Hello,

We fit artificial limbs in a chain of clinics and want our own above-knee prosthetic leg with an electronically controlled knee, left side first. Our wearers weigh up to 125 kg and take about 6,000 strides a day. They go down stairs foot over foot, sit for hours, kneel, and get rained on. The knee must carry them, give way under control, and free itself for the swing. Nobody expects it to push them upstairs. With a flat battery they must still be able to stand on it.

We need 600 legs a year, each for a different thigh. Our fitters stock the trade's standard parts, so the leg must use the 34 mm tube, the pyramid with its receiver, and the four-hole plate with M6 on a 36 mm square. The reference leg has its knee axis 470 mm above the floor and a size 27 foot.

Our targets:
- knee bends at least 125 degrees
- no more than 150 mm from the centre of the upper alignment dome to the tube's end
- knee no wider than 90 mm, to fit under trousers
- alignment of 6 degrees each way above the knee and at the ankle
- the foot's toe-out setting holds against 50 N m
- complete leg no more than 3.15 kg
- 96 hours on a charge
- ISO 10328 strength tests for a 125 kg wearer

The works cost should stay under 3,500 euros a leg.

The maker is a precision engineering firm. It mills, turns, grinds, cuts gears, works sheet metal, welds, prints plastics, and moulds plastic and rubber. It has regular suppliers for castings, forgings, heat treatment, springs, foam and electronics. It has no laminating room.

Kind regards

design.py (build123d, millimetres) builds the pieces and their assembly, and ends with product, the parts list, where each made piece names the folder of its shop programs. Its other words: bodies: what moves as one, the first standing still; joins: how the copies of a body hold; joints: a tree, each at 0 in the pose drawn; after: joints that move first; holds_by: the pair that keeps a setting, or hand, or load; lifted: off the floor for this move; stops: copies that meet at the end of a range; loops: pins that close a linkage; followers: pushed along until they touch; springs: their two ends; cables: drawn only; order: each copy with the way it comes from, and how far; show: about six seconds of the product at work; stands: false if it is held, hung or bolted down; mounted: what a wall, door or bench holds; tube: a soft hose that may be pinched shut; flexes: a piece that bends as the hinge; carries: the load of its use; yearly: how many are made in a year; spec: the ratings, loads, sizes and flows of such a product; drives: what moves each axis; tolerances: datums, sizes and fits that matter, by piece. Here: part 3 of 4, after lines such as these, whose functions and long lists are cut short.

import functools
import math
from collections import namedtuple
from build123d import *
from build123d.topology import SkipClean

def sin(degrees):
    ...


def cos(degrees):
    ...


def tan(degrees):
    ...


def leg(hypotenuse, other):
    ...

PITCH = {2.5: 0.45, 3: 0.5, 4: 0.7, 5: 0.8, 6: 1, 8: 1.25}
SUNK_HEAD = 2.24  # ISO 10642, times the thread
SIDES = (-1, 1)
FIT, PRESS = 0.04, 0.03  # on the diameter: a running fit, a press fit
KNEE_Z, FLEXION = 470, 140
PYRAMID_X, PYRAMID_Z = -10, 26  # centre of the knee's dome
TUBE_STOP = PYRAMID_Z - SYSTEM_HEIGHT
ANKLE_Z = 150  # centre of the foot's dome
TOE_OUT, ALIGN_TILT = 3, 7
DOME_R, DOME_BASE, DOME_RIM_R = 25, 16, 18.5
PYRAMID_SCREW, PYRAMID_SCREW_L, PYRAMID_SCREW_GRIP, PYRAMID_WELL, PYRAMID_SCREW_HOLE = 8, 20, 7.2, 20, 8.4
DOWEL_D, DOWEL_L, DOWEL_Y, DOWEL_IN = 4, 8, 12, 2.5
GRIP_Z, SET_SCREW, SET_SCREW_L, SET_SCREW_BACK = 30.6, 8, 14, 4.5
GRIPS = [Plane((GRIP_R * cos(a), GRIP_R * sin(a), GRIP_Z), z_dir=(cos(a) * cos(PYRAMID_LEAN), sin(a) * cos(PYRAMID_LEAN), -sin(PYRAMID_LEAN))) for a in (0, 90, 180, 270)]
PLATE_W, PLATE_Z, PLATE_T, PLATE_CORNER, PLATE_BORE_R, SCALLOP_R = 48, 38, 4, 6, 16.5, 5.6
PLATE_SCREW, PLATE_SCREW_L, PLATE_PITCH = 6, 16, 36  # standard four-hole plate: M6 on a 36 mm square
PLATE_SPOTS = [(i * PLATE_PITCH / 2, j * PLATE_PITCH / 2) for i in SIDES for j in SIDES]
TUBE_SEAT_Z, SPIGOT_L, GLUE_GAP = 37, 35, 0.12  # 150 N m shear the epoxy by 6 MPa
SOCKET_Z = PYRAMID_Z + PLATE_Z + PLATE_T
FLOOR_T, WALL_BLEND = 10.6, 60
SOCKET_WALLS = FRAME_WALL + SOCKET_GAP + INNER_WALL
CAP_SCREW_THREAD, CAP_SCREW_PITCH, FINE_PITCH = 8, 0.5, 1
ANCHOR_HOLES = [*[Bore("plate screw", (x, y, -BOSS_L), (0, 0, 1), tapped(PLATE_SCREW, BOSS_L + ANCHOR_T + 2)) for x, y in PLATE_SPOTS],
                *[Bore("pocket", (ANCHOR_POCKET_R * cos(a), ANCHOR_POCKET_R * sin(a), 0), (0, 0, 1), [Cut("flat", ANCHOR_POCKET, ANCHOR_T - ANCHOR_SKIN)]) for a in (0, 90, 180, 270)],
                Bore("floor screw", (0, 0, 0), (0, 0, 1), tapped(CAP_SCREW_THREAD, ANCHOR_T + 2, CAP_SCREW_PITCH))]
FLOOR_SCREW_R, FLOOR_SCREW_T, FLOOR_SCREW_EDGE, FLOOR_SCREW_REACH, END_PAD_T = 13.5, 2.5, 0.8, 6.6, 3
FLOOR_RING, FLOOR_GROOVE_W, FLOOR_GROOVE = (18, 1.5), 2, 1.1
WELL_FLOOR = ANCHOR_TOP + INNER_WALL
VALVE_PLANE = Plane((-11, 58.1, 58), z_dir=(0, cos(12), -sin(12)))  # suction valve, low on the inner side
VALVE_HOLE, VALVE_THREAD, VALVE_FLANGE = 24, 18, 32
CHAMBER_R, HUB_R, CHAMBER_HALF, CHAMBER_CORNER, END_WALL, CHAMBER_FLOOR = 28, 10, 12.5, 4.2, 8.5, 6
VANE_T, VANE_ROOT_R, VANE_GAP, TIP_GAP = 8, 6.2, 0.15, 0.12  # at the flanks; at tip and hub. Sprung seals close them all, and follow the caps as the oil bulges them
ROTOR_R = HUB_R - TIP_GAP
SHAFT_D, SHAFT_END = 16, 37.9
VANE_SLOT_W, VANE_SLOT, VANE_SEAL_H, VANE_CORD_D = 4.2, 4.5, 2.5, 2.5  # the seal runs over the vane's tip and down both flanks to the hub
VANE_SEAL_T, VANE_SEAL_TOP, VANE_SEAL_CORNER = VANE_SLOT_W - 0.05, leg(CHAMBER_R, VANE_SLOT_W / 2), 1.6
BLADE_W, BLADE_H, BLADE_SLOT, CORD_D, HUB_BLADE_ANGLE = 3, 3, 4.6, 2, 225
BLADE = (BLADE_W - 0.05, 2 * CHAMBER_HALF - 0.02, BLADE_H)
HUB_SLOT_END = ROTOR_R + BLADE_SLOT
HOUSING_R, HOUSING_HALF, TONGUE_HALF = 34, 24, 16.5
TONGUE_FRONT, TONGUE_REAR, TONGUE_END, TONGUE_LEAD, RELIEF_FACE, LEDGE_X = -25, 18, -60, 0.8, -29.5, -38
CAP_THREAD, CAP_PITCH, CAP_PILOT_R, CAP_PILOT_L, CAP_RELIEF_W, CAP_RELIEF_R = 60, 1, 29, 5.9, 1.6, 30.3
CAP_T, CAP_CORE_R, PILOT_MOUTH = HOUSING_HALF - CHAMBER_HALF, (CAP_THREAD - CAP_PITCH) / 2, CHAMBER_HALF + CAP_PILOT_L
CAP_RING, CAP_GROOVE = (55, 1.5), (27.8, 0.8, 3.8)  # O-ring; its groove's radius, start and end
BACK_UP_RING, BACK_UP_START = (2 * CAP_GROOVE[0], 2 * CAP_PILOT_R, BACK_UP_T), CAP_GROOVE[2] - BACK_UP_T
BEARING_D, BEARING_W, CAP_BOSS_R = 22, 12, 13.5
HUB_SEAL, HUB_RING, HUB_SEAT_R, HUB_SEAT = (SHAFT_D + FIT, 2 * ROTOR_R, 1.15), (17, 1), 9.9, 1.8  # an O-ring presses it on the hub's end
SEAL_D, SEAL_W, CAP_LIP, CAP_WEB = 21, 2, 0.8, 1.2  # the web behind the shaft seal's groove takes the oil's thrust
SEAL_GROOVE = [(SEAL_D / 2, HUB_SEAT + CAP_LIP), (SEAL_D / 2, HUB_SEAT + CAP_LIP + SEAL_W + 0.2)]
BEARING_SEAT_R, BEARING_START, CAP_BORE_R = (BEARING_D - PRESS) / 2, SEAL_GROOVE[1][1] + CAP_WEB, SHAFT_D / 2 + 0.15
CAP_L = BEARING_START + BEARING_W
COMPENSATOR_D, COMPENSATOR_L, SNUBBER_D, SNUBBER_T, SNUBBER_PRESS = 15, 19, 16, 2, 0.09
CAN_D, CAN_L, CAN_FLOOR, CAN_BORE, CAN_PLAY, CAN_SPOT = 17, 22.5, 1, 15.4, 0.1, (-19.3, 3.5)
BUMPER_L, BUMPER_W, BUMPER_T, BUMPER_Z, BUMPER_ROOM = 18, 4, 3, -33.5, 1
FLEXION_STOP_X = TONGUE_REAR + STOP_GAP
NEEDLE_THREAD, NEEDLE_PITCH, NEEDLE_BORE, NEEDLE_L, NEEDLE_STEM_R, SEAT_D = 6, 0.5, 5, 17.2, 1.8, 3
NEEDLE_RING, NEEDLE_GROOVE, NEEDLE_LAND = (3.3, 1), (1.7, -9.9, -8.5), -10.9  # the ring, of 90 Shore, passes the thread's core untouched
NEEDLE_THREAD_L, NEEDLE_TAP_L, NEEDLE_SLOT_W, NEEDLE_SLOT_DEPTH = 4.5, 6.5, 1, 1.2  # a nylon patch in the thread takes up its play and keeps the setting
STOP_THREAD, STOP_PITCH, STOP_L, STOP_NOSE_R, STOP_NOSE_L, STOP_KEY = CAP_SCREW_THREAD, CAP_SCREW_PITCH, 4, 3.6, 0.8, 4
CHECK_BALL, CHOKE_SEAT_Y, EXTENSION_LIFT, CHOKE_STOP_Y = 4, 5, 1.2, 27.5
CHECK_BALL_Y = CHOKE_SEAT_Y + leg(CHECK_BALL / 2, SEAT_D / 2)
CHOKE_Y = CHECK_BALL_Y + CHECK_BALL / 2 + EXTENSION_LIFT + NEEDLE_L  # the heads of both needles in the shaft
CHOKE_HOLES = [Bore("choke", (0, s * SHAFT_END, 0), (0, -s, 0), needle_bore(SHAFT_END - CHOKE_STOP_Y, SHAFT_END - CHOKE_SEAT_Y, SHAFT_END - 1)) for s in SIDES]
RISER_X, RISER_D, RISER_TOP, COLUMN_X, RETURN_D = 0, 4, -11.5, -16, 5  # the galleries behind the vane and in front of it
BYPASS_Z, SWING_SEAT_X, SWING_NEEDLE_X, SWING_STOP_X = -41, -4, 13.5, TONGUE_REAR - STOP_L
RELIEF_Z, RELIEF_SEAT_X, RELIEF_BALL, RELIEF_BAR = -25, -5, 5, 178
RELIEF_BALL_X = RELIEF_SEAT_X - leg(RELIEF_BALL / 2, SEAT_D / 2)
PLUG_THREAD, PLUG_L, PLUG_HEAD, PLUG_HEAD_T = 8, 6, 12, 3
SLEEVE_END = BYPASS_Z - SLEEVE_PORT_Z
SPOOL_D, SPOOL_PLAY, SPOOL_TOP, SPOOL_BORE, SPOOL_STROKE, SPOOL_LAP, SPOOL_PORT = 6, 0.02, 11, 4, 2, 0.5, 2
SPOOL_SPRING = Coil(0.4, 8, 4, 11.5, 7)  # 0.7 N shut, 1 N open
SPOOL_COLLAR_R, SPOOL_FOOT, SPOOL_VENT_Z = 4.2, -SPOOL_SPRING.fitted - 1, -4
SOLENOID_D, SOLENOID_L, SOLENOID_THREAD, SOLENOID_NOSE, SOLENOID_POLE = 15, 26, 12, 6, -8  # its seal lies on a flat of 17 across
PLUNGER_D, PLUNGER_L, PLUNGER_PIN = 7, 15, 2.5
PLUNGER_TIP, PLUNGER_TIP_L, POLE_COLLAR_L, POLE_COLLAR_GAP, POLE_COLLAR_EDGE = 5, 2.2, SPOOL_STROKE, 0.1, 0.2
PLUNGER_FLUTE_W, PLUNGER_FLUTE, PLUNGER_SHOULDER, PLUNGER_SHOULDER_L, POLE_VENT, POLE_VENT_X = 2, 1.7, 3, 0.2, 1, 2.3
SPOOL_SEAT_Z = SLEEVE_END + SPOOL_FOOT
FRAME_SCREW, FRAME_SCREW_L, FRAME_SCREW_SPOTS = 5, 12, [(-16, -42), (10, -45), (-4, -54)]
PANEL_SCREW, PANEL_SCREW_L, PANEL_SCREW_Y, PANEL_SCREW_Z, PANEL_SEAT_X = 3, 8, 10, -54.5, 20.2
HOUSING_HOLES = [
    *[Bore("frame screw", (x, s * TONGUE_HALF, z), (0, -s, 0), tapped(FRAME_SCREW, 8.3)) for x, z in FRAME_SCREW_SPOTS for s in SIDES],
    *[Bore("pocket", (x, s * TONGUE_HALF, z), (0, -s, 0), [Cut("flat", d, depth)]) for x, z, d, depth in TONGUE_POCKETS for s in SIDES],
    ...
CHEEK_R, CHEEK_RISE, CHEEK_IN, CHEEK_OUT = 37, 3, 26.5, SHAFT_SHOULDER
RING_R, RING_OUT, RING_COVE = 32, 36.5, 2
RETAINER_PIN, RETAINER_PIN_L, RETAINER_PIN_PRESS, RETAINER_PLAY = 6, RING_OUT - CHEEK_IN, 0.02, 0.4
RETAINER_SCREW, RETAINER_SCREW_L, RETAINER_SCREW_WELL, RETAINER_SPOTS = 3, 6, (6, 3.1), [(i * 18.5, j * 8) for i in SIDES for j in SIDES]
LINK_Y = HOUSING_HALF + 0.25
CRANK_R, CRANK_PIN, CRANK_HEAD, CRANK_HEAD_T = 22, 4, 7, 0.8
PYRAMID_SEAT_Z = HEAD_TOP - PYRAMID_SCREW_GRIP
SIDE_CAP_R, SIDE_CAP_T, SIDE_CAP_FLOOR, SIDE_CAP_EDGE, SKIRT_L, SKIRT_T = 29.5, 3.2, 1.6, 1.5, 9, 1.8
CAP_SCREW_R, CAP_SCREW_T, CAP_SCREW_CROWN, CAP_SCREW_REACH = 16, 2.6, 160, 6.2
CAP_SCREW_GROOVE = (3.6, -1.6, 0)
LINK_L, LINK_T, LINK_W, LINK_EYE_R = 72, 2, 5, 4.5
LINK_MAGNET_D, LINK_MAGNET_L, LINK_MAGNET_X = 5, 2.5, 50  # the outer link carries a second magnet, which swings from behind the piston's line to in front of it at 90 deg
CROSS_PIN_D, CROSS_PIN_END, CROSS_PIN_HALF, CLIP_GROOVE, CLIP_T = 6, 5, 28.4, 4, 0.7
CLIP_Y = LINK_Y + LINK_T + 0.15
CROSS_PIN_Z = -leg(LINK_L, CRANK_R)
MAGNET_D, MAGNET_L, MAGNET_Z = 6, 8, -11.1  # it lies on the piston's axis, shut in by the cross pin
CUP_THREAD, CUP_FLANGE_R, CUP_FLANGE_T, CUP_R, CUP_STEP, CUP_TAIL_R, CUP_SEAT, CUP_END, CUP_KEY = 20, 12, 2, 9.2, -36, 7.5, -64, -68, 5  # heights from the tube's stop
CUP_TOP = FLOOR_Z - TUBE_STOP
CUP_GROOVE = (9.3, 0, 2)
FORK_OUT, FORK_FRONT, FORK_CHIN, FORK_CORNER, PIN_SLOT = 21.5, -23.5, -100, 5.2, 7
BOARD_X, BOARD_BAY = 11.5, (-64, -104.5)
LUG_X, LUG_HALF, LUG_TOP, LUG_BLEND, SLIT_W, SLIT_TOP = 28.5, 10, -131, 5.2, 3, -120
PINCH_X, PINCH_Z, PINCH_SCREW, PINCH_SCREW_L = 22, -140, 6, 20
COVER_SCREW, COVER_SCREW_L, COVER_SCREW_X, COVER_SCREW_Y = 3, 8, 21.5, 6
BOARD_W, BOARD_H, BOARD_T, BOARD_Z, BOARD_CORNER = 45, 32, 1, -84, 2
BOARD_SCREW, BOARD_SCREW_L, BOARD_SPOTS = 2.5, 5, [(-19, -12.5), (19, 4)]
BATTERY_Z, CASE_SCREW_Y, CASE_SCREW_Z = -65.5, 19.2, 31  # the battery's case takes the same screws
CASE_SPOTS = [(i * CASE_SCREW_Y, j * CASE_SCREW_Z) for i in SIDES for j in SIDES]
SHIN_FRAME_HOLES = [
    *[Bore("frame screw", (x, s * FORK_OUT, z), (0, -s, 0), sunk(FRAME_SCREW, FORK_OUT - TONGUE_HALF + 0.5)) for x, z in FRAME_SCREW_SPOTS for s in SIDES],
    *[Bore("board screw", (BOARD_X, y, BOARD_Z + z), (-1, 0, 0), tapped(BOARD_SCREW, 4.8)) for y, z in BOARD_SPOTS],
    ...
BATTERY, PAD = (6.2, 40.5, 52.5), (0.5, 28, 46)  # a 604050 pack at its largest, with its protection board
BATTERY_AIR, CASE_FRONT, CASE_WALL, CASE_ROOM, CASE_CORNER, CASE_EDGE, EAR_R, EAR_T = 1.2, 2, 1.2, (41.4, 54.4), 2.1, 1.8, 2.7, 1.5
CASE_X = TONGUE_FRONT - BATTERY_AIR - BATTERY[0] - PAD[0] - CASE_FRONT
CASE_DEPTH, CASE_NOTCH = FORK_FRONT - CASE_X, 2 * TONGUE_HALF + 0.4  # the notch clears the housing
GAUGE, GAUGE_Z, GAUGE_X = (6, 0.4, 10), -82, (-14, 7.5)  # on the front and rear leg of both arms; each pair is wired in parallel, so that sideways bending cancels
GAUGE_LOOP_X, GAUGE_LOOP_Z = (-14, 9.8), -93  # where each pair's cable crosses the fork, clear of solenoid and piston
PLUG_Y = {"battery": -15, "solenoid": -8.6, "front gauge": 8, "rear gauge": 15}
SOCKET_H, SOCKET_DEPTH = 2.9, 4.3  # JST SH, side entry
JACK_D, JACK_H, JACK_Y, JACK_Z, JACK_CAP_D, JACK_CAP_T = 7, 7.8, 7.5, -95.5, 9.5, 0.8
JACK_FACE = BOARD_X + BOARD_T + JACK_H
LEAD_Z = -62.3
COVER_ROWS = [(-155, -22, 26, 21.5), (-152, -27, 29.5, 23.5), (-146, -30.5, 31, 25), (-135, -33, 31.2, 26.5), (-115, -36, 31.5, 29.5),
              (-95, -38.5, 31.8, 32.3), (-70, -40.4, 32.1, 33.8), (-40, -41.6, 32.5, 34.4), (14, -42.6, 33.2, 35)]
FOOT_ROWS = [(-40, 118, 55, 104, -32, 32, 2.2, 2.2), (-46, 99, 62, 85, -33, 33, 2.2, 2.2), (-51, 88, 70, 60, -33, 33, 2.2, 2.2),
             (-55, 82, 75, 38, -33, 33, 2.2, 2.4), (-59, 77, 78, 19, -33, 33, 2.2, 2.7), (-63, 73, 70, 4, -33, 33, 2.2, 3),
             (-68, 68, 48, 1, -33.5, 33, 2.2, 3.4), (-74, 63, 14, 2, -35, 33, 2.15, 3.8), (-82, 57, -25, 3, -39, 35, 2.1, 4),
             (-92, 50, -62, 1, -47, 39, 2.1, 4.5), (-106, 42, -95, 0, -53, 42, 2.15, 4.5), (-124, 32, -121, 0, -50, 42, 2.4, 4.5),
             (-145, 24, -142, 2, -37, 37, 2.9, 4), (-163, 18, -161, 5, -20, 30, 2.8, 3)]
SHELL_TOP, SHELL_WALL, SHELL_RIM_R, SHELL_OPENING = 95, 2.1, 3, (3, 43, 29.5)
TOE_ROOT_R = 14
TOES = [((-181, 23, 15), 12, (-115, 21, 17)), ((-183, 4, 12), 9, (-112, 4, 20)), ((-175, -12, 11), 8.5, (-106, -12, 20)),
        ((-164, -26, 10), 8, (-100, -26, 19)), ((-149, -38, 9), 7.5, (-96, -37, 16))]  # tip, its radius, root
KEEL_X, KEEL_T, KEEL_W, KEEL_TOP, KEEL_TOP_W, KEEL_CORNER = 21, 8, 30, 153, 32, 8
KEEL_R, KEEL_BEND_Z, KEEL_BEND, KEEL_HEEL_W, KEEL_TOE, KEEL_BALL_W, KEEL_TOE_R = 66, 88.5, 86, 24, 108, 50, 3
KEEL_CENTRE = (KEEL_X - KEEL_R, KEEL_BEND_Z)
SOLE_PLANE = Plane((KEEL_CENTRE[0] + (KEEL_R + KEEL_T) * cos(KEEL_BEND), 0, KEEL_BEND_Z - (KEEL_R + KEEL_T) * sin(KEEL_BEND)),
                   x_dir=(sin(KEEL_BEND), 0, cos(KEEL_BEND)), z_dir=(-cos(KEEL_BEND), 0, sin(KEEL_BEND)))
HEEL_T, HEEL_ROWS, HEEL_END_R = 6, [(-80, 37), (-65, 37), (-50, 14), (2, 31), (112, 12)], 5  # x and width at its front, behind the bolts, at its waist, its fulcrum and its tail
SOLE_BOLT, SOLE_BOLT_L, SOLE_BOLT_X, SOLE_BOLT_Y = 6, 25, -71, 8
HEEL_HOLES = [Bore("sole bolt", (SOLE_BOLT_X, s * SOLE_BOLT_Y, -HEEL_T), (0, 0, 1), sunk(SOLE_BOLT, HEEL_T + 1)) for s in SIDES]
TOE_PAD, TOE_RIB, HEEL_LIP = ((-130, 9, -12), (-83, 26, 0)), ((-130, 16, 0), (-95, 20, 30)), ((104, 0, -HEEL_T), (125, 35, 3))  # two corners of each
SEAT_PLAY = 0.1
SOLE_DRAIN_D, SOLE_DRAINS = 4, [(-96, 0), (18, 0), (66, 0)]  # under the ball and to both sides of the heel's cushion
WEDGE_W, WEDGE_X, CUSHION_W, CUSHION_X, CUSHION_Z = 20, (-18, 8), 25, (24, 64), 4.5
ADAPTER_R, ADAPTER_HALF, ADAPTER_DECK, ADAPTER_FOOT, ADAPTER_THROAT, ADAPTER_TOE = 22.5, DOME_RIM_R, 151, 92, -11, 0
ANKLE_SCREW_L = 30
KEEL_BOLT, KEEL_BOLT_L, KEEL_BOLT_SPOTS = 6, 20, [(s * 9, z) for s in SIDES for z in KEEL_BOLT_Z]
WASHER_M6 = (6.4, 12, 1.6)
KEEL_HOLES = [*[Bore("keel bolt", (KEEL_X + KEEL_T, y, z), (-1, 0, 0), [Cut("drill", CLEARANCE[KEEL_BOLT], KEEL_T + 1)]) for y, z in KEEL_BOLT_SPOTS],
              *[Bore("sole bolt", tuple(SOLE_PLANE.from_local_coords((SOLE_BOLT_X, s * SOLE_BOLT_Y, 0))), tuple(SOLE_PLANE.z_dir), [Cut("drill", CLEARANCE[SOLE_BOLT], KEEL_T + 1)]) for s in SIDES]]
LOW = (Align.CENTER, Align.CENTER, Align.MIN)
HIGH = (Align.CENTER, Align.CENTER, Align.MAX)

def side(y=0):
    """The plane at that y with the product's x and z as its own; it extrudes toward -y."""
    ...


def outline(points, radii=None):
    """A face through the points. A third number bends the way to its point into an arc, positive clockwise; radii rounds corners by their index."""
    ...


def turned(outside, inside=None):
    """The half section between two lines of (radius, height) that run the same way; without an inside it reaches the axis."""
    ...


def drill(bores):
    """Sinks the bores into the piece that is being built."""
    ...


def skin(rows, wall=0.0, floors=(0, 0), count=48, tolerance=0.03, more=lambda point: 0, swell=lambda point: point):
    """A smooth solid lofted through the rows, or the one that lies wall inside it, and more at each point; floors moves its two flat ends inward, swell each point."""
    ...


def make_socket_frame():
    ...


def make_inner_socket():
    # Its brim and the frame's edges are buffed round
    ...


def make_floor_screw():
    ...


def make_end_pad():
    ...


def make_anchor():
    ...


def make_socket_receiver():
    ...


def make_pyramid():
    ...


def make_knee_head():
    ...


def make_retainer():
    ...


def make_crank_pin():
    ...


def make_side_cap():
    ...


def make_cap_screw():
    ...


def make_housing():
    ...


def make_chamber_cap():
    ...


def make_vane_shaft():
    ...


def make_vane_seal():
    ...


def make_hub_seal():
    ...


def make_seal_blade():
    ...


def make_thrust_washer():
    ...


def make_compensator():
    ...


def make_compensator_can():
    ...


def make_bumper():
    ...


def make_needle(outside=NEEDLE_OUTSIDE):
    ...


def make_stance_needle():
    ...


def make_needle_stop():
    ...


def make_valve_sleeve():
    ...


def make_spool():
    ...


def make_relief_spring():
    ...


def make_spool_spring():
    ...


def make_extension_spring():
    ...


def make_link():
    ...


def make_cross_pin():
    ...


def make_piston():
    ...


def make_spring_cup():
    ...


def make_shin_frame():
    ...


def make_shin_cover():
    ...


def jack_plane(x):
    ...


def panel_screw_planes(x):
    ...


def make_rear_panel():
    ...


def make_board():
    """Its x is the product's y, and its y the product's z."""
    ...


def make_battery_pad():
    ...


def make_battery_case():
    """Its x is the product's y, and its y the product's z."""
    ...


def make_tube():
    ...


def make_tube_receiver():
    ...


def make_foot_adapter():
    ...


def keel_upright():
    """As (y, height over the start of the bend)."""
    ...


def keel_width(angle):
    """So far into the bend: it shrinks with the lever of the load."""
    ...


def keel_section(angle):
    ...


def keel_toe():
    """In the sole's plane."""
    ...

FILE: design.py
def make_keel_spring():
    with BuildPart() as keel:
        with BuildSketch(keel_section(0)):
            Rectangle(KEEL_T, KEEL_W + 2)
        revolve(axis=Axis((KEEL_CENTRE[0], 0, KEEL_BEND_Z), (0, 1, 0)), revolution_arc=KEEL_BEND)
        for angle in [KEEL_BEND * k / 6 for k in range(-1, 8)]:
            with BuildSketch(keel_section(angle)):
                Rectangle(2 * KEEL_T, keel_width(angle))
        loft(mode=Mode.INTERSECT)
        extrude(Plane.YZ.offset(KEEL_X) * Pos(0, KEEL_BEND_Z) * keel_upright(), KEEL_T, dir=(1, 0, 0))
        extrude(SOLE_PLANE * keel_toe(), KEEL_T, dir=SOLE_PLANE.z_dir)
        drill(KEEL_HOLES)
    return keel.part


def heel_outline():
    points = [(x, s * width / 2) for s in SIDES for x, width in HEEL_ROWS[::-s]]
    return outline(points, {**dict.fromkeys((0, 1, 8, 9), KEEL_CORNER), **dict.fromkeys((2, 7), 12), **dict.fromkeys((3, 6), 60), **dict.fromkeys((4, 5), HEEL_END_R)})


def make_heel_spring():
    with BuildPart() as heel:
        extrude(heel_outline(), HEEL_T, dir=(0, 0, -1))
        drill(HEEL_HOLES)
    return heel.part


def on_heel_spring(x, depth):
    """The point at that x, so far under the heel spring's upper face."""
    return (x, SOLE_PLANE.origin.Z + (x - SOLE_PLANE.origin.X) / tan(KEEL_BEND) - depth / sin(KEEL_BEND))


def wedge_outline():
    """Between the keel's bend and the heel spring, as (x, z)."""
    r = KEEL_R + KEEL_T
    low = [on_heel_spring(x, 0) for x in WEDGE_X]
    high = [(x, KEEL_BEND_Z - leg(r, x - KEEL_CENTRE[0])) for x in WEDGE_X]
    return outline([*low, high[1], (*high[0], r)])


def make_heel_wedge():
    with BuildPart() as wedge:
        extrude(wedge_outline(), WEDGE_W, dir=(0, 0, 1))
    return wedge.part


def cushion_outline():
    """Between the heel spring and the shell's sole, as (x, z)."""
    return outline([*[(x, CUSHION_Z) for x in CUSHION_X], *[on_heel_spring(x, HEEL_T) for x in CUSHION_X[::-1]]], {0: 3, 1: 5})


def make_heel_cushion():
    with BuildPart() as cushion:
        extrude(cushion_outline(), CUSHION_W, dir=(0, 0, 1))
    return cushion.part


def toe(tip, tip_r, root, root_r=TOE_ROOT_R):
    along = Vector(root) - Vector(tip)
    length, lean = along.length, math.degrees(math.asin((root_r - tip_r) / along.length))
    with BuildPart() as part:
        revolve(turned([(0, -tip_r), (tip_r * cos(lean), -tip_r * sin(lean), -tip_r), (root_r * cos(lean), length - root_r * sin(lean)), (0, length + root_r, -root_r)], [(0, length / 2)]))
    return Plane(tip, x_dir=along.cross(Vector(0, 1, 0.3)), z_dir=along) * part.part


@functools.cache
def foot_outside():
    with BuildPart() as foot:
        add(skin(FOOT_ROWS))
        for sizes in TOES:
            add(toe(*sizes))
        with SkipClean():  # the rim is rounded as an outer and an inner half
            for s in SIDES:
                with Locations((0, s * 30, SHELL_TOP)):
                    Box(200, 60, 40, align=LOW, mode=Mode.SUBTRACT)
            fillet(foot.edges().filter_by(GeomType.BSPLINE).filter_by_position(Axis.Z, SHELL_TOP - 0.1, SHELL_TOP + 0.1), SHELL_RIM_R)
    return foot.part


def shell_seats():
    with BuildPart() as seats:
        for low, high in (TOE_PAD, TOE_RIB, HEEL_LIP):
            with Locations(low):
                Box(*(Vector(high) - Vector(low)), align=Align.MIN)
        mirror(about=Plane.XZ)
        for leaf, under, thickness in ((keel_toe(), 0, KEEL_T), (heel_outline(), -HEEL_T, HEEL_T)):
            with BuildSketch(Plane.XY.offset(under)):
                add(leaf)
                offset(amount=SEAT_PLAY)
            extrude(amount=thickness + SEAT_PLAY, dir=(0, 0, 1), mode=Mode.SUBTRACT)
    return seats.part


@functools.cache
def foot_room():
    centre, length, width = SHELL_OPENING
    with BuildPart() as room:
        add(skin(FOOT_ROWS, SHELL_WALL, (-SHELL_WALL, SHELL_WALL)))
        split(bisect_by=Plane.XY.offset(SHELL_TOP - SHELL_WALL), keep=Keep.BOTTOM)
        with BuildSketch(Plane.XY.offset(SHELL_TOP - SHELL_WALL)):
            with Locations((centre, 0)):
                Ellipse(length, width)
        extrude(amount=SHELL_WALL)
        add(SOLE_PLANE.location * shell_seats(), mode=Mode.SUBTRACT)
    return room.part


def sole_drains():
    with BuildPart() as drains:
        with Locations(*[(x, y, -1) for x, y in SOLE_DRAINS]):
            Cylinder(SOLE_DRAIN_D / 2, 8, align=LOW)
    return drains.part


def make_foot_shell():
    with BuildPart() as shell:
        add(foot_outside())
        add(foot_room(), mode=Mode.SUBTRACT)
        add(sole_drains(), mode=Mode.SUBTRACT)
    return shell.part


# ---------------------------------------------------------------- Bought parts


def make_ring(bore, outside, length):
    with BuildPart() as ring:
        with BuildSketch():
            Circle(outside / 2)
            Circle(bore / 2, mode=Mode.SUBTRACT)
        extrude(amount=length)
    return ring.part


def make_screw(head, d, length):
    """head: "cap" ISO 4762, "button" ISO 7380, "pan" ISO 7045, "sunk" ISO 10642 or "set" ISO 4026."""
    r, c = d / 2, 0.6 * PITCH[d]
    rim = {"cap": {3: 2.75, 6: 5, 8: 6.5}.get(d), "button": {3: 2.85, 6: 5.25}.get(d), "pan": d, "sunk": SUNK_HEAD * r, "set": r}[head]
    top = {"cap": d, "button": 0.55 * d, "pan": 0.84 * d}.get(head, 0)
    crown = {"cap": [(r, 0), (rim, 0), (rim, 0.9 * top), (0.9 * rim, top)], "sunk": [(r, r - rim), (rim, 0)], "set": [(r, 0)]}.get(
        head, [(r, 0), (rim, 0), (rim, 0.2 * top), (0.45 * rim, top, -1.3 * rim)])
    key = {"cap": {3: 2.5, 6: 5, 8: 6}.get(d), "set": 4, "pan": 1.5}.get(head, {3: 2, 5: 3, 6: 4, 8: 5}.get(d))
    with BuildPart() as screw:
        revolve(turned([(r - c, -length), (r, c - length), *crown]))
        with BuildSketch(Plane.XY.offset(top)):
            RegularPolygon(key / 2, 6, major_radius=False)
        extrude(amount=-0.4 * d if head != "set" else -4.5, mode=Mode.SUBTRACT)
    return screw.part


def make_lock_nut():
    with BuildPart() as nut:
        with BuildSketch():
            RegularPolygon(5, 6, major_radius=False)
        extrude(amount=5.2)
        Cylinder(4.7, 7, align=LOW)
        Cylinder(3, 7, align=LOW, mode=Mode.SUBTRACT)
    return nut.part


def make_dowel(d, length):
    with BuildPart() as dowel:
        Cylinder(d / 2, length, align=LOW)
        chamfer(dowel.edges().filter_by(GeomType.CIRCLE), d / 10)
    return dowel.part


def make_ball(d):
    with BuildPart() as ball:
        Sphere(d / 2)
    return ball.part


def make_o_ring(bore, cord):
    with BuildPart() as ring:
        Torus((bore + cord) / 2, cord / 2)
    return ring.part


def make_cord():
    with BuildPart() as cord:
        Cylinder(CORD_D / 2, BLADE[1])
    return cord.part


def make_vane_cord():
    y, z = CHAMBER_HALF - (VANE_SLOT + VANE_SEAL_H) / 2, CHAMBER_R - (VANE_SLOT + VANE_SEAL_H) / 2
    with BuildPart() as cord:
        with BuildLine(Plane.YZ):
            FilletPolyline((-y, HUB_SEAT_R), (-y, z), (y, z), (y, HUB_SEAT_R), radius=VANE_SEAL_CORNER)
        with BuildSketch(Plane.XY.offset(HUB_SEAT_R)):
            with Locations((0, -y)):
                Circle(VANE_CORD_D / 2)
        sweep()
    return cord.part


def make_clip():
    with BuildPart() as clip:
        with BuildSketch():
            Circle(4.5)
            Circle(CLIP_GROOVE / 2, mode=Mode.SUBTRACT)
            Rectangle(5, 3.34, align=(Align.MIN, Align.CENTER), mode=Mode.SUBTRACT)
        extrude(amount=CLIP_T)
    return clip.part


def make_disc(d, length):
    with BuildPart() as disc:
        Cylinder(d / 2, length, align=LOW)
    return disc.part


def make_lip_seal():
    r, outer = SHAFT_D / 2, SEAL_D / 2
    with BuildPart() as seal:
        revolve(Plane.XZ * outline([(r - 0.25, 0), (r + 0.7, 0), (r + 1, SEAL_W / 2), (outer - 1, SEAL_W / 2), (outer - 0.7, 0), (outer + 0.2, 0), (outer, SEAL_W), (r + 0.1, SEAL_W)]))
    return seal.part


def make_plug():
    with BuildPart() as plug:
        Cylinder(PLUG_THREAD / 2, PLUG_L, align=HIGH)
        Cylinder(PLUG_HEAD / 2, PLUG_HEAD_T, align=LOW)
        with BuildSketch(Plane.XY.offset(PLUG_HEAD_T)):
            RegularPolygon(2, 6, major_radius=False)
        extrude(amount=-4, mode=Mode.SUBTRACT)
    return plug.part


def make_solenoid():
    r, seat, rest = SOLENOID_D / 2, SPOOL_SEAT_Z - TONGUE_END, SOLENOID_POLE - SPOOL_STROKE - PLUNGER_L
    well, guide, tube = SPOOL_COLLAR_R + 0.3, PLUNGER_PIN / 2 + 0.05, PLUNGER_D / 2 + 0.05
    recess, mouth = PLUNGER_TIP / 2 + POLE_COLLAR_GAP, SOLENOID_POLE - POLE_COLLAR_L
    pole = [(guide, SOLENOID_POLE), (recess, SOLENOID_POLE), (recess, mouth), (recess + POLE_COLLAR_EDGE, mouth), (tube, SOLENOID_POLE)]
    with BuildPart() as solenoid:
        revolve(turned([(SOLENOID_THREAD / 2, SOLENOID_NOSE), (SOLENOID_THREAD / 2, 0), (r, 0), (r, 0.5 - SOLENOID_L), (r - 0.5, -SOLENOID_L)],
                       [(well, SOLENOID_NOSE), (well, seat), (guide, seat), *pole, (tube, rest), (0, rest), (0, -SOLENOID_L)]))
        with Locations(*[(s * r, 0, -SOLENOID_L) for s in SIDES]):
            Box(2, SOLENOID_D, 5, align=LOW, mode=Mode.SUBTRACT)  # spanner flats
        with Locations((POLE_VENT_X, 0, SOLENOID_POLE)):
            Cylinder(POLE_VENT / 2, seat - SOLENOID_POLE, align=LOW, mode=Mode.SUBTRACT)
    return solenoid.part


def make_plunger():
    face = SOLENOID_POLE - SPOOL_STROKE - PLUNGER_SHOULDER_L
    step, end = face - PLUNGER_TIP_L, face + 2 * PLUNGER_SHOULDER_L - PLUNGER_L
    with BuildPart() as plunger:
        revolve(turned([(PLUNGER_D / 2, end), (PLUNGER_D / 2, step), (PLUNGER_TIP / 2, step), (PLUNGER_TIP / 2, face)]))
        with BuildSketch(Plane.XY.offset(face)):
            with PolarLocations(PLUNGER_D / 2, 2):
                Rectangle(2 * PLUNGER_FLUTE, PLUNGER_FLUTE_W)
        extrude(amount=-PLUNGER_L, mode=Mode.SUBTRACT)
        with Locations((0, 0, SOLENOID_POLE - SPOOL_STROKE)):
            Cylinder(PLUNGER_SHOULDER / 2, PLUNGER_L, align=HIGH)
            Cylinder(PLUNGER_PIN / 2, SPOOL_SEAT_Z - TONGUE_END - SOLENOID_POLE + SPOOL_STROKE, align=LOW)
    return plunger.part


def make_battery():
    with BuildPart() as battery:
        Box(*BATTERY)
        fillet(battery.edges().filter_by(Axis.Z), 2)
    return battery.part


def make_gauge():
    with BuildPart() as gauge:
        Box(*GAUGE)
    return gauge.part


def make_connector(pins):
    """Socket with its plug in it; the lead leaves toward +y."""
    with BuildPart() as connector:
        Box(pins + 2, SOCKET_DEPTH, SOCKET_H, align=(Align.CENTER, Align.MAX, Align.MIN))
        with Locations((0, 0, 0.5)):
            Box(pins + 1, 1, SOCKET_H - 0.7, align=(Align.CENTER, Align.MIN, Align.MIN))
    return connector.part


def make_jack():
    with BuildPart() as jack:
        revolve(turned([(JACK_D / 2, 0), (JACK_D / 2, JACK_H)], [(0, 0), (0, JACK_H - 1), (0.65, JACK_H - 1), (0.65, 1), (1.9, 1), (1.9, JACK_H)]))
    return jack.part


def make_jack_cap():
    with BuildPart() as cap:
        revolve(turned([(2.15, -4), (2.15, 0), (JACK_CAP_D / 2, 0), (JACK_CAP_D / 2, JACK_CAP_T)], [(0.8, -4), (0.8, 0), (0, 0), (0, JACK_CAP_T)]))
    return cap.part


def make_valve_seat():
    with BuildPart() as seat:
        revolve(turned([(VALVE_HOLE / 2 + 0.2, -1), (VALVE_HOLE / 2 + 0.2, -SOCKET_WALLS - 0.6), (VALVE_FLANGE / 2, -SOCKET_WALLS - 0.6), (VALVE_FLANGE / 2 - 1, -SOCKET_WALLS - 3.6)],
                       [(VALVE_THREAD / 2, -1), (VALVE_THREAD / 2, -SOCKET_WALLS - 3.6)]))
    return seat.part


def make_suction_valve():
    with BuildPart() as valve:
        revolve(turned([(VALVE_THREAD / 2, -10), (VALVE_THREAD / 2, 0), (VALVE_FLANGE / 2, 0), (VALVE_FLANGE / 2, 2), (11, 4), (10, 8), (5, 8), (4.5, 10)]))
        with PolarLocations(12, 6), Locations((0, 0, 4)):
            Cylinder(2.5, 5, align=LOW, mode=Mode.SUBTRACT)
    return valve.part


# ---------------------------------------------------------------- Places

KNEE = Pos(0, 0, KNEE_Z)
KNEE_DOME = KNEE * Pos(PYRAMID_X, 0, PYRAMID_Z)
SOCKET = KNEE * Pos(PYRAMID_X, 0, SOCKET_Z)
FOOT = Rot(0, 0, TOE_OUT)
FOOT_DOME = FOOT * Pos(0, 0, ANKLE_Z)
SOLE = FOOT * SOLE_PLANE.location
BOARD = KNEE * Plane((BOARD_X, 0, BOARD_Z), x_dir=(0, 1, 0), z_dir=(1, 0, 0)).location
HUB_BLADE = KNEE * Rot(0, HUB_BLADE_ANGLE, 0)
CASE = KNEE * Plane((CASE_X, 0, BATTERY_Z), x_dir=(0, 1, 0), z_dir=(1, 0, 0)).location
BATTERY_X = TONGUE_FRONT - BATTERY_AIR - BATTERY[0] / 2
LEAD_X = BOARD_X + BOARD_T + SOCKET_H / 2
BOARD_TOP = BOARD_Z + BOARD_H / 2


def facing(at, way):
    """A place in the knee whose z points that way."""
    return KNEE * Plane(at, z_dir=way).location


def across(s, y, x=0, z=0):
    """A place on side s of the knee whose z points outward, x to the rear on the outer side, and y up."""
    return KNEE * Plane((x, s * y, z), x_dir=(-s, 0, 0), z_dir=(0, s, 0)).location


def at(place, *point):
    return [round(v, 3) for v in (place * Pos(*point)).position]


def way(place):
    return [round(v, 4) for v in Plane(place).z_dir]


# The outer end of the shaft sets stance, the inner end extension, and the needle behind the panel the swing's flexion
NEEDLES = [*[across(s, CHOKE_Y) for s in SIDES], facing((SWING_NEEDLE_X, 0, BYPASS_Z), (1, 0, 0))]
NEEDLE_STOPS = [*[across(s, CHOKE_STOP_Y) for s in SIDES], facing((SWING_STOP_X, 0, BYPASS_Z), (1, 0, 0))]
LINKS = [KNEE * Plane((CRANK_R, s * LINK_Y, 0), x_dir=(-CRANK_R, 0, CROSS_PIN_Z), z_dir=(0, s, 0)).location for s in SIDES]
CAN = across(1, 0.1 - CHAMBER_HALF, *CAN_SPOT)
SET_SCREWS = [dome * grip.offset(SET_SCREW_L).location for dome in (KNEE_DOME, FOOT_DOME) for grip in GRIPS]

if __name__ == "__main__":
    pyramid, cap, retainer, side_cap, cap_screw = make_pyramid(), make_chamber_cap(), make_retainer(), make_side_cap(), make_cap_screw()
    link, needle, bumper, plug = make_link(), make_needle(), make_bumper(), make_plug()
    set_screw, board_screw, washer = make_screw("set", SET_SCREW, SET_SCREW_L), make_screw("pan", BOARD_SCREW, BOARD_SCREW_L), make_ring(*WASHER_M6)
    assembly = Compound(children=[
        SOCKET * make_socket_frame(),  # Socket frame-1
        SOCKET * make_inner_socket(),  # Inner socket-1
        SOCKET * Pos(0, 0, FLOOR_T) * make_anchor(),  # Anchor-1
        SOCKET * Pos(0, 0, WELL_FLOOR) * make_floor_screw(),  # Floor screw-1
        SOCKET * Pos(0, 0, WELL_FLOOR + FLOOR_GROOVE / 2) * make_o_ring(*FLOOR_RING),  # Floor O-ring-1
        SOCKET * Pos(0, 0, WELL_FLOOR + FLOOR_SCREW_T) * make_end_pad(),  # End pad-1
        SOCKET * VALVE_PLANE.location * make_valve_seat(),  # Valve seat-1
        SOCKET * VALVE_PLANE.location * make_suction_valve(),  # Suction valve-1
        KNEE_DOME * make_socket_receiver(),  # Socket receiver-1
        *[KNEE_DOME * Pos(x, y, PLATE_Z) * Rot(180, 0, 0) * make_screw("button", PLATE_SCREW, PLATE_SCREW_L) for x, y in PLATE_SPOTS],  # Plate screw
        *[place * set_screw for place in SET_SCREWS],  # Set screw
        *[dome * pyramid for dome in (KNEE_DOME, FOOT_DOME)],  # Pyramid
        KNEE * Pos(PYRAMID_X, 0, PYRAMID_SEAT_Z) * Rot(180, 0, 0) * make_screw("sunk", PYRAMID_SCREW, PYRAMID_SCREW_L),  # Pyramid screw-1
        FOOT * Pos(0, 0, ADAPTER_DECK) * Rot(180, 0, 0) * make_screw("cap", PYRAMID_SCREW, ANKLE_SCREW_L),  # Ankle screw-1
        *[dome * Pos(0, s * DOWEL_Y, DOME_BASE + DOWEL_IN - DOWEL_L) * make_dowel(DOWEL_D, DOWEL_L) for dome in (KNEE_DOME, FOOT_DOME) for s in SIDES],  # Dowel
        KNEE * make_knee_head(),  # Knee head-1
        *[KNEE * Pos(0, s * CHEEK_OUT, 0) * Rot(-90 * s, 0, 0) * retainer for s in SIDES],  # Retainer
        *[across(s, RING_OUT - RETAINER_SCREW_WELL[1], x, z) * make_screw("cap", RETAINER_SCREW, RETAINER_SCREW_L) for s in SIDES for x, z in RETAINER_SPOTS],  # Retainer screw
        *[across(s, CHEEK_IN, -CRANK_R) * make_dowel(RETAINER_PIN, RETAINER_PIN_L) for s in SIDES],  # Retainer pin
        *[across(s, LINK_Y, CRANK_R) * make_crank_pin() for s in SIDES],  # Crank pin
        *[across(s, RING_OUT) * side_cap for s in SIDES],  # Side cap
        *[across(s, RING_OUT + SIDE_CAP_FLOOR) * cap_screw for s in SIDES],  # Cap screw
        KNEE * make_vane_shaft(),  # Vane shaft-1
        across(1, CHECK_BALL_Y) * make_ball(CHECK_BALL),  # Check ball-1
        NEEDLES[0] * make_stance_needle(),  # Stance needle-1
        *[place * needle for place in NEEDLES[1:]],  # Throttle needle
        *[place * Pos(0, 0, sum(NEEDLE_GROOVE[1:]) / 2) * make_o_ring(*NEEDLE_RING) for place in NEEDLES],  # Needle O-ring
        *[place * make_needle_stop() for place in NEEDLE_STOPS],  # Needle stop
        KNEE * Plane.YZ.location * make_vane_seal(),  # Vane seal-1
        KNEE * make_vane_cord(),  # Vane cord-1
        HUB_BLADE * Pos(0, 0, ROTOR_R) * Rot(180, 0, 0) * make_seal_blade(),  # Seal blade-1
        HUB_BLADE * Pos(0, 0, HUB_SLOT_END - (BLADE_SLOT - BLADE_H) / 2) * Rot(90, 0, 0) * make_cord(),  # Seal cord-1
        KNEE * make_housing(),  # Housing-1
        *[across(s, CHAMBER_HALF) * cap for s in SIDES],  # Chamber cap
        *[across(s, CHAMBER_HALF + (CAP_GROOVE[1] + BACK_UP_START) / 2) * make_o_ring(*CAP_RING) for s in SIDES],  # Cap O-ring
        *[across(s, CHAMBER_HALF + BACK_UP_START) * make_ring(*BACK_UP_RING) for s in SIDES],  # Back-up ring
        *[across(s, CHAMBER_HALF - VANE_GAP) * make_hub_seal() for s in SIDES],  # Hub seal
        *[across(s, CHAMBER_HALF + (HUB_SEAL[2] - VANE_GAP + HUB_SEAT) / 2) * make_o_ring(*HUB_RING) for s in SIDES],  # Hub O-ring
        *[across(s, CHAMBER_HALF + SEAL_GROOVE[1][1] - SEAL_W) * make_lip_seal() for s in SIDES],  # Shaft seal
        *[across(s, CHAMBER_HALF + BEARING_START) * make_ring(SHAFT_D, BEARING_D, BEARING_W) for s in SIDES],  # Needle bearing
        *[across(s, CHAMBER_HALF + CAP_L) * make_thrust_washer() for s in SIDES],  # Thrust washer
        CAN * make_compensator_can(),  # Compensator can-1
        CAN * Pos(0, 0, CAN_FLOOR + COMPENSATOR_L / 2) * make_compensator(),  # Compensator-1
        CAN * Pos(0, 0, CAN_L - SNUBBER_T) * make_disc(SNUBBER_D, SNUBBER_T),  # Snubber-1
        KNEE * Pos(LEDGE_X + BUMPER_W / 2, 0, 0) * bumper,  # Bumper-1
        KNEE * Pos(FLEXION_STOP_X - BUMPER_T, 0, BUMPER_Z) * Rot(0, 90, 0) * bumper,  # Bumper-2
        KNEE * Pos(RELIEF_BALL_X, 0, RELIEF_Z) * make_ball(RELIEF_BALL),  # Relief ball-1
        facing((RELIEF_FACE + PLUG_L, 0, RELIEF_Z), (1, 0, 0)) * make_relief_spring(),  # Relief spring-1
        facing((RELIEF_FACE, 0, RELIEF_Z), (-1, 0, 0)) * plug,  # Plug-1
        facing((RISER_X, 0, TONGUE_END), (0, 0, -1)) * plug,  # Plug-2
        KNEE * Pos(COLUMN_X, 0, SLEEVE_END) * make_valve_sleeve(),  # Valve sleeve-1
        KNEE * Pos(COLUMN_X, 0, SLEEVE_END) * make_spool(),  # Spool-1
        KNEE * Pos(COLUMN_X, 0, SLEEVE_END - SPOOL_SPRING.fitted) * make_spool_spring(),  # Spool spring-1
        KNEE * Pos(COLUMN_X, 0, TONGUE_END) * make_solenoid(),  # Solenoid-1
        KNEE * Pos(COLUMN_X, 0, TONGUE_END) * make_plunger(),  # Solenoid plunger-1
        KNEE * make_shin_frame(),  # Shin frame-1
        *[across(s, FORK_OUT, x, z) * make_screw("sunk", FRAME_SCREW, FRAME_SCREW_L) for s in SIDES for x, z in FRAME_SCREW_SPOTS],  # Frame screw
        across(-1, LUG_HALF, PINCH_X, PINCH_Z) * make_screw("cap", PINCH_SCREW, PINCH_SCREW_L),  # Pinch screw-1
        *[place * link for place in LINKS],  # Link

        LINKS[0] * Pos(LINK_MAGNET_X, 0, LINK_T - LINK_MAGNET_L) * make_disc(LINK_MAGNET_D, LINK_MAGNET_L),  # Link magnet-1
        across(1, 0, 0, CROSS_PIN_Z) * make_cross_pin(),  # Cross pin-1
        *[across(s, CLIP_Y, 0, CROSS_PIN_Z) * Rot(0, 0, 90) * make_clip() for s in SIDES],  # Clip
        KNEE * Pos(0, 0, CROSS_PIN_Z) * make_piston(),  # Piston-1
        KNEE * Pos(0, 0, CROSS_PIN_Z + MAGNET_Z) * make_disc(MAGNET_D, MAGNET_L),  # Magnet-1
        KNEE * Pos(0, 0, TUBE_STOP + CUP_SEAT) * make_extension_spring(),  # Extension spring-1
        KNEE * Pos(0, 0, TUBE_STOP) * make_spring_cup(),  # Spring cup-1
        *[KNEE * Pos(x, s * (TONGUE_HALF + FIT / 2 - GAUGE[1] / 2), GAUGE_Z) * make_gauge() for s in SIDES for x in GAUGE_X],  # Strain gauge
        BOARD * make_board(),  # Board-1
        *[BOARD * Pos(x, y, BOARD_T) * board_screw for x, y in BOARD_SPOTS],  # Board screw
        *[BOARD * Pos(PLUG_Y[lead], BOARD_H / 2 - 1, BOARD_T) * make_connector(3) for lead in ("battery", "front gauge", "rear gauge")],  # Connector 3-pin
        BOARD * Pos(PLUG_Y["solenoid"], BOARD_H / 2 - 1, BOARD_T) * make_connector(2),  # Connector 2-pin-1
        BOARD * Pos(JACK_Y, JACK_Z - BOARD_Z, BOARD_T) * make_jack(),  # Charging jack-1
        KNEE * jack_plane(JACK_FACE).location * make_jack_cap(),  # Jack cap-1
        CASE * make_battery_case(),  # Battery case-1
        *[CASE * Pos(x, y, CASE_DEPTH - EAR_T) * Rot(180, 0, 0) * board_screw for x, y in CASE_SPOTS],  # Board screw
        CASE * Pos(0, 0, CASE_FRONT) * make_battery_pad(),  # Battery pad-1
        KNEE * Pos(BATTERY_X, 0, BATTERY_Z) * make_battery(),  # Battery-1
        KNEE * make_shin_cover(),  # Shin cover-1
        *[facing((COVER_SCREW_X, s * COVER_SCREW_Y, COVER_ROWS[0][0]), (0, 0, -1)) * make_screw("button", COVER_SCREW, COVER_SCREW_L) for s in SIDES],  # Cover screw
        KNEE * make_rear_panel(),  # Rear panel-1
        *[KNEE * plane.location * make_screw("button", PANEL_SCREW, PANEL_SCREW_L) for plane in panel_screw_planes(PANEL_SEAT_X)],  # Panel screw
        FOOT_DOME * Pos(0, 0, TUBE_SEAT_Z) * make_tube(),  # Tube-1
        FOOT_DOME * make_tube_receiver(),  # Tube receiver-1
        FOOT * make_foot_adapter(),  # Foot adapter-1
        FOOT * make_keel_spring(),  # Keel spring-1
        *[FOOT * Pos(KEEL_X + KEEL_T, y, z) * Rot(0, 90, 0) * washer for y, z in KEEL_BOLT_SPOTS],  # Washer
        *[FOOT * Pos(KEEL_X + KEEL_T + WASHER_M6[2], y, z) * Rot(0, 90, 0) * make_screw("cap", KEEL_BOLT, KEEL_BOLT_L) for y, z in KEEL_BOLT_SPOTS],  # Keel bolt
        SOLE * make_heel_spring(),  # Heel spring-1
        *[SOLE * Pos(SOLE_BOLT_X, s * SOLE_BOLT_Y, -HEEL_T) * Rot(180, 0, 0) * make_screw("sunk", SOLE_BOLT, SOLE_BOLT_L) for s in SIDES],  # Sole bolt
        *[SOLE * Pos(SOLE_BOLT_X, s * SOLE_BOLT_Y, KEEL_T) * washer for s in SIDES],  # Washer
        *[SOLE * Pos(SOLE_BOLT_X, s * SOLE_BOLT_Y, KEEL_T + WASHER_M6[2]) * make_lock_nut() for s in SIDES],  # Lock nut
        FOOT * side(WEDGE_W / 2).location * make_heel_wedge(),  # Heel wedge-1
        FOOT * side(CUSHION_W / 2).location * make_heel_cushion(),  # Heel cushion-1
        FOOT * make_foot_shell(),  # Foot shell-1
    ])


# ---------------------------------------------------------------- Product

X, Y, Z = Vector(1, 0, 0), Vector(0, 1, 0), Vector(0, 0, 1)


def copies(name, first, last=None):
    """Copies 1 to first, or first to last."""
    return [f"{name}-{k}" for k in (range(first, last + 1) if last else range(1, first + 1))]


def made(folder, material, finish, **more):
    return {"folder": folder, "material": material, "finish": finish, **more}


def bought(name, material, finish, grams, **more):
    return {"bought": name, "material": material, "finish": finish, "grams": grams, **more}


def thread(male, d, pitch, start, end):
    return {"male": male, "d": d, "pitch": pitch, "from": [0, 0, start], "to": [0, 0, end]}


def taps(bores):
    """The threads of the bores; each starts under the wider cuts in front of it."""
    def point(bore, depth):
        return list(Vector(bore.at) + Vector(bore.along) * depth)
    return [{"male": False, "d": tap.d, "pitch": tap.pitch, "from": point(bore, max([cut.depth for cut in bore.cuts if cut.d > tap.d], default=0)), "to": point(bore, tap.depth)}
            for bore in bores for tap in bore.cuts if tap.kind == "tap"]


def put(names, side, travel):
    return {"put": [names] if isinstance(names, str) else names, "from": [round(v, 4) for v in side], "travel": travel}


def group(name, first, *steps):
    return {"group": name, "steps": [{"put": [first] if isinstance(first, str) else first}, *steps]}


def each_side(step):
    """That step for the outer side, copy 1, and for the inner side, copy 2."""
    return [step(k, Y * s) for k, s in enumerate(SIDES, 1)]


def lead(d, finish, plug_y, *points):
    """From a part in the shin, under the housing and over the board's edge, down into its plug."""
    points += (((BOARD_X - 2, plug_y, LEAD_Z), (1, 0, 0)), ((LEAD_X, plug_y, BOARD_TOP), (0, 0, -1)))
    return {"d": d, "finish": finish, "through": [["shin", at(KNEE, *point), [round(v, 4) for v in heading]] for point, heading in points]}


def gauge_loop(x, crossing):
    """From a gauge on the outer arm, across the fork, to its fellow on the inner arm."""
    y, z = TONGUE_HALF - 1, GAUGE_Z - GAUGE[2] / 2
    points = (((x, -y, z), (0, 0, -1)), ((crossing, 6 - y, GAUGE_LOOP_Z), (0, 1, 0)), ((crossing, y - 6, GAUGE_LOOP_Z), (0, 1, 0)), ((x, y, z), (0, 0, 1)))
    return {"d": GAUGE_CABLE_D, "finish": "grey rubber", "through": [["shin", at(KNEE, *point), list(heading)] for point, heading in points]}


WIRE_D, GAUGE_CABLE_D = 0.8, 1.2
AL, STEEL = "aluminium 7075-T6", "alloy steel 42CrMo4"
ADAPTER_STEEL, BLASTED = "stainless steel 420", "#aaa8a8 stainless steel"
PYRAMID_STEEL = "stainless steel 17-4PH"
LEAF_STEEL = "stainless spring steel 17-7PH"
BLACK_ANODISED, BLACK_COAT = "#141416 anodised aluminium", "#141416 paint"
CAP_THREADS = [{"male": False, "d": CAP_THREAD, "pitch": CAP_PITCH, "from": [0, s * HOUSING_HALF, 0], "to": [0, s * (PILOT_MOUTH + CAP_RELIEF_W), 0]} for s in SIDES]
SOLENOID_NAME = "push solenoid 3.7 V, 5 ohm, 2.7 W to pull in and 1.35 W to hold, oil-tight tube, pole with control cone, vented plunger, 3 N, 2 mm stroke, M12x1 with seal"
BACKED_OFF = -SET_SCREW_BACK / PITCH[SET_SCREW] * 360
GRIP_NAMES = [f"{where} screw {k}" for where in ("socket", "foot") for k in (1, 2, 3, 4)]
TILTS = [f"{where} alignment.{way}" for where in ("socket", "foot") for way in ("tilt", "lean")]
REAR, UP_SOLE = Vector(way(FOOT * Rot(0, 90, 0))), Vector(way(SOLE))
VALVE_WAY = VALVE_PLANE.z_dir
NEEDLE_NAMES, NEEDLE_THREADS = ["Stance needle-1", *copies("Throttle needle", 2)], [thread(True, NEEDLE_THREAD, NEEDLE_PITCH, 0, -NEEDLE_THREAD_L)]

product = {
    "name": "Above-knee prosthesis with an electronic rotary hydraulic knee",
    "yearly": 600,
    "pieces": {
        "Socket frame": made("socket_frame", "PA12", "#16181a plastic"),  # smoothed in vapour and dyed
        "Inner socket": made("inner_socket", "LDPE", "#e2e0e0 plastic"),
        "Anchor": made("anchor", AL, "aluminium", threads=taps(ANCHOR_HOLES)),
        "Floor screw": made("floor_screw", "aluminium 6061-T6", "aluminium", threads=[thread(True, CAP_SCREW_THREAD, CAP_SCREW_PITCH, CAP_SCREW_GROOVE[1], -FLOOR_SCREW_REACH)]),
        "Floor O-ring": {"bought": "ORING {}x{}".format(*FLOOR_RING), "material": "rubber NBR"},
        "End pad": made("end_pad", "foam", "white foam"),  # closed-cell and self-adhesive
        "Valve seat": bought("seat ring of a one-way suction valve, for a 24 mm hole", "silicone", "white rubber", 4, threads=[thread(False, VALVE_THREAD, 1, -1, -SOCKET_WALLS - 3.6)]),
        "Suction valve": bought("one-way suction valve M18x1, worked by finger", "acetal (POM)", "light grey plastic", 8, threads=[thread(True, VALVE_THREAD, 1, 0, -10)]),
        "Socket receiver": made("socket_receiver", ADAPTER_STEEL, BLASTED),
        "Plate screw": {"bought": f"ISO7380 M{PLATE_SCREW}x{PLATE_SCREW_L}"},
        "Set screw": {"bought": f"ISO4026 M{SET_SCREW}x{SET_SCREW_L} 45H", "finish": "zinc steel"},
        "Pyramid": made("pyramid", PYRAMID_STEEL, BLASTED),
        "Pyramid screw": {"bought": f"ISO10642 M{PYRAMID_SCREW}x{PYRAMID_SCREW_L} 12.9"},
        "Ankle screw": {"bought": f"ISO4762 M{PYRAMID_SCREW}x{ANKLE_SCREW_L}"},
        "Dowel": {"bought": f"ISO2338 {DOWEL_D}x{DOWEL_L}"},
        "Knee head": made("knee_head", AL, "aluminium"),
        "Retainer": made("retainer", STEEL, "blackened steel"),
        "Retainer screw": {"bought": f"ISO4762 M{RETAINER_SCREW}x{RETAINER_SCREW_L}"},
        "Retainer pin": {"bought": f"ISO2338 {RETAINER_PIN}x{RETAINER_PIN_L:g}"},
        "Crank pin": made("crank_pin", "stainless steel 303", "stainless steel"),
        "Side cap": made("side_cap", "ASA", "#55606a plastic"),
        "Cap screw": made("cap_screw", "aluminium 6061-T6", "aluminium", threads=[thread(True, CAP_SCREW_THREAD, CAP_SCREW_PITCH, CAP_SCREW_GROOVE[1], -CAP_SCREW_REACH)]),
        "Vane shaft": made("vane_shaft", STEEL, "steel", threads=taps(CHOKE_HOLES)),
        "Check ball": {"bought": f"BALL {CHECK_BALL}"},
        "Stance needle": made("stance_needle", "stainless steel 303", "stainless steel", threads=NEEDLE_THREADS),
        "Throttle needle": made("throttle_needle", "stainless steel 303", "stainless steel", threads=NEEDLE_THREADS),
        "Needle stop": made("needle_stop", "stainless steel 303", "stainless steel", threads=[thread(True, STOP_THREAD, STOP_PITCH, STOP_NOSE_L, STOP_L)]),
        "Needle O-ring": {"bought": "ORING {}x{}".format(*NEEDLE_RING), "material": "rubber NBR"},
        "Vane seal": made("vane_seal", "PTFE", "white plastic"),
        "Vane cord": bought(f"O-ring cord {VANE_CORD_D} mm, NBR 70", "rubber NBR", "black rubber", 0.3),
        "Seal blade": made("seal_blade", "PTFE", "white plastic"),
        "Seal cord": bought(f"O-ring cord {CORD_D} mm, NBR 70", "rubber NBR", "black rubber", 0.1),
        "Housing": made("housing", AL, "#9a9c9e aluminium", threads=CAP_THREADS + taps(HOUSING_HOLES)),
        "Chamber cap": made("chamber_cap", AL, "#9a9c9e aluminium", threads=[thread(True, CAP_THREAD, CAP_PITCH, CAP_PILOT_L + CAP_RELIEF_W, CAP_T)]),
        "Cap O-ring": {"bought": "ORING {}x{}".format(*CAP_RING), "material": "rubber NBR"},
        "Back-up ring": bought("PTFE back-up ring {:g}x{:g}x{:g}, scarf-cut".format(*BACK_UP_RING), "PTFE", "white plastic", 0.5, flexible=True),  # opened at its cut to pass the pilot
        "Hub seal": made("hub_seal", "PTFE", "white plastic"),
        "Hub O-ring": {"bought": "ORING {}x{}".format(*HUB_RING), "material": "rubber NBR"},
        "Shaft seal": bought(f"rotary lip seal {SHAFT_D}x{SEAL_D}x{SEAL_W}, polyurethane, 250 bar", "TPU", "blue rubber", 0.3),
        "Needle bearing": bought("full-complement drawn cup needle bearing HN1612, 16x22x12", "bearing steel 100Cr6", "steel", 14),  # packed with waterproof grease behind its washer
        "Thrust washer": made("thrust_washer", "PTFE", "white plastic"),
        "Compensator": made("compensator", "foam", "black foam"),  # closed-cell NBR, which takes up no oil
        "Compensator can": made("compensator_can", "aluminium 6061-T6", "aluminium"),
        "Snubber": bought(f"sintered stainless filter disc {SNUBBER_D}x{SNUBBER_T}, 2 micron", "sintered stainless steel", "stainless steel", 2.2),
        "Bumper": made("bumper", "rubber NBR", "black rubber"),
        "Relief ball": {"bought": f"BALL {RELIEF_BALL}"},
        "Relief spring": made("relief_spring", "spring steel", "steel"),
        "Plug": bought("screw plug M8x1 with NBR seal", "steel C45", "zinc steel", 4.5, threads=[thread(True, PLUG_THREAD, FINE_PITCH, 0, -PLUG_L)]),
        "Valve sleeve": made("valve_sleeve", "stainless steel 420", "steel"),
        "Spool": made("spool", "case-hardening steel 16MnCr5", "steel"),
        "Spool spring": made("spool_spring", "spring steel", "steel"),
        "Solenoid": bought(SOLENOID_NAME, "mild steel S235", "zinc steel", 26, threads=[thread(True, SOLENOID_THREAD, FINE_PITCH, 0, SOLENOID_NOSE)]),
        "Solenoid plunger": bought(SOLENOID_NAME, "mild steel S235", "steel", 4),
        "Shin frame": made("shin_frame", AL, "aluminium", threads=taps(SHIN_FRAME_HOLES)),
        "Frame screw": {"bought": f"ISO10642 M{FRAME_SCREW}x{FRAME_SCREW_L}"},
        "Pinch screw": {"bought": f"ISO4762 M{PINCH_SCREW}x{PINCH_SCREW_L}", "finish": "blackened steel"},
        "Link": made("link", "phosphor bronze", "tin"),  # both eyes are packed with waterproof grease, at assembly and at each service
        "Cross pin": made("cross_pin", "stainless steel 303", "stainless steel"),
        "Clip": {"bought": f"DIN6799 {CLIP_GROOVE}"},
        "Piston": made("piston", "acetal (POM)", "white plastic"),
        "Magnet": {"bought": f"MAGNET {MAGNET_D}x{MAGNET_L}"},
        "Link magnet": {"bought": f"MAGNET {LINK_MAGNET_D}x{LINK_MAGNET_L}"},
        "Extension spring": made("extension_spring", "spring steel", "steel"),
        "Spring cup": made("spring_cup", "aluminium 6061-T6", "aluminium", threads=[thread(True, CUP_THREAD, FINE_PITCH, CUP_GROOVE[2], CUP_TOP)]),
        "Strain gauge": bought("encapsulated foil strain gauge, half bridge 2 x 1000 ohm, with leads", "PET", "#b87333 plastic", 0.1),
        "Board": made("board", "FR4", "green"),
        "Board screw": {"bought": f"ISO7045 M{BOARD_SCREW}x{BOARD_SCREW_L}"},
        "Connector 3-pin": bought("JST SH connector, 3 pins, 1 A, side entry, with plug", "PA6", "white plastic", 0.2),
        "Connector 2-pin": bought("JST SH connector, 2 pins, 1 A, side entry, with plug", "PA6", "white plastic", 0.15),
        "Charging jack": bought("DC jack 3.5 x 1.3, upright, 5 V 1 A", "PA6", "black plastic", 0.8),
        "Jack cap": bought("sealing cap for a DC jack 3.5 x 1.3", "silicone", "light grey rubber", 0.1),
        "Battery case": made("battery_case", AL, "aluminium"),
        "Battery pad": made("battery_pad", "foam", "black foam"),
        "Battery": bought("lithium-ion battery 604050, 3.7 V 1500 mAh, with protection and thermistor", "aluminium 3003-H14", "blue plastic", 29),
        "Shin cover": made("shin_cover", "ASA", "#5f6b7a plastic"),
        "Cover screw": {"bought": f"ISO7380 M{COVER_SCREW}x{COVER_SCREW_L} with nylon patch"},
        "Rear panel": made("rear_panel", "ASA", "#cfcdcb plastic"),
        "Panel screw": {"bought": f"ISO7380 M{PANEL_SCREW}x{PANEL_SCREW_L} with nylon patch"},
        "Tube": made("tube", AL, "aluminium"),
        "Tube receiver": made("tube_receiver", ADAPTER_STEEL, BLASTED),
        "Foot adapter": made("foot_adapter", AL, BLACK_ANODISED),
        "Keel spring": made("keel_spring", LEAF_STEEL, BLACK_COAT),
        "Washer": {"bought": f"ISO7089 M{KEEL_BOLT}", "finish": "stainless steel"},
        "Keel bolt": {"bought": f"ISO4762 M{KEEL_BOLT}x{KEEL_BOLT_L} 10.9", "finish": "zinc steel"},
        "Heel spring": made("heel_spring", LEAF_STEEL, BLACK_COAT),
        "Sole bolt": {"bought": f"ISO10642 M{SOLE_BOLT}x{SOLE_BOLT_L} 10.9", "finish": "zinc steel"},
        "Lock nut": {"bought": f"ISO7040 M{SOLE_BOLT}"},
        "Heel wedge": made("heel_wedge", "foam", "dark grey foam"),  # wedge and cushion are microcellular polyurethane
        "Heel cushion": made("heel_cushion", "foam", "dark grey foam"),
        "Foot shell": made("foot_shell", "rubber", "#d5916c rubber"),
    },
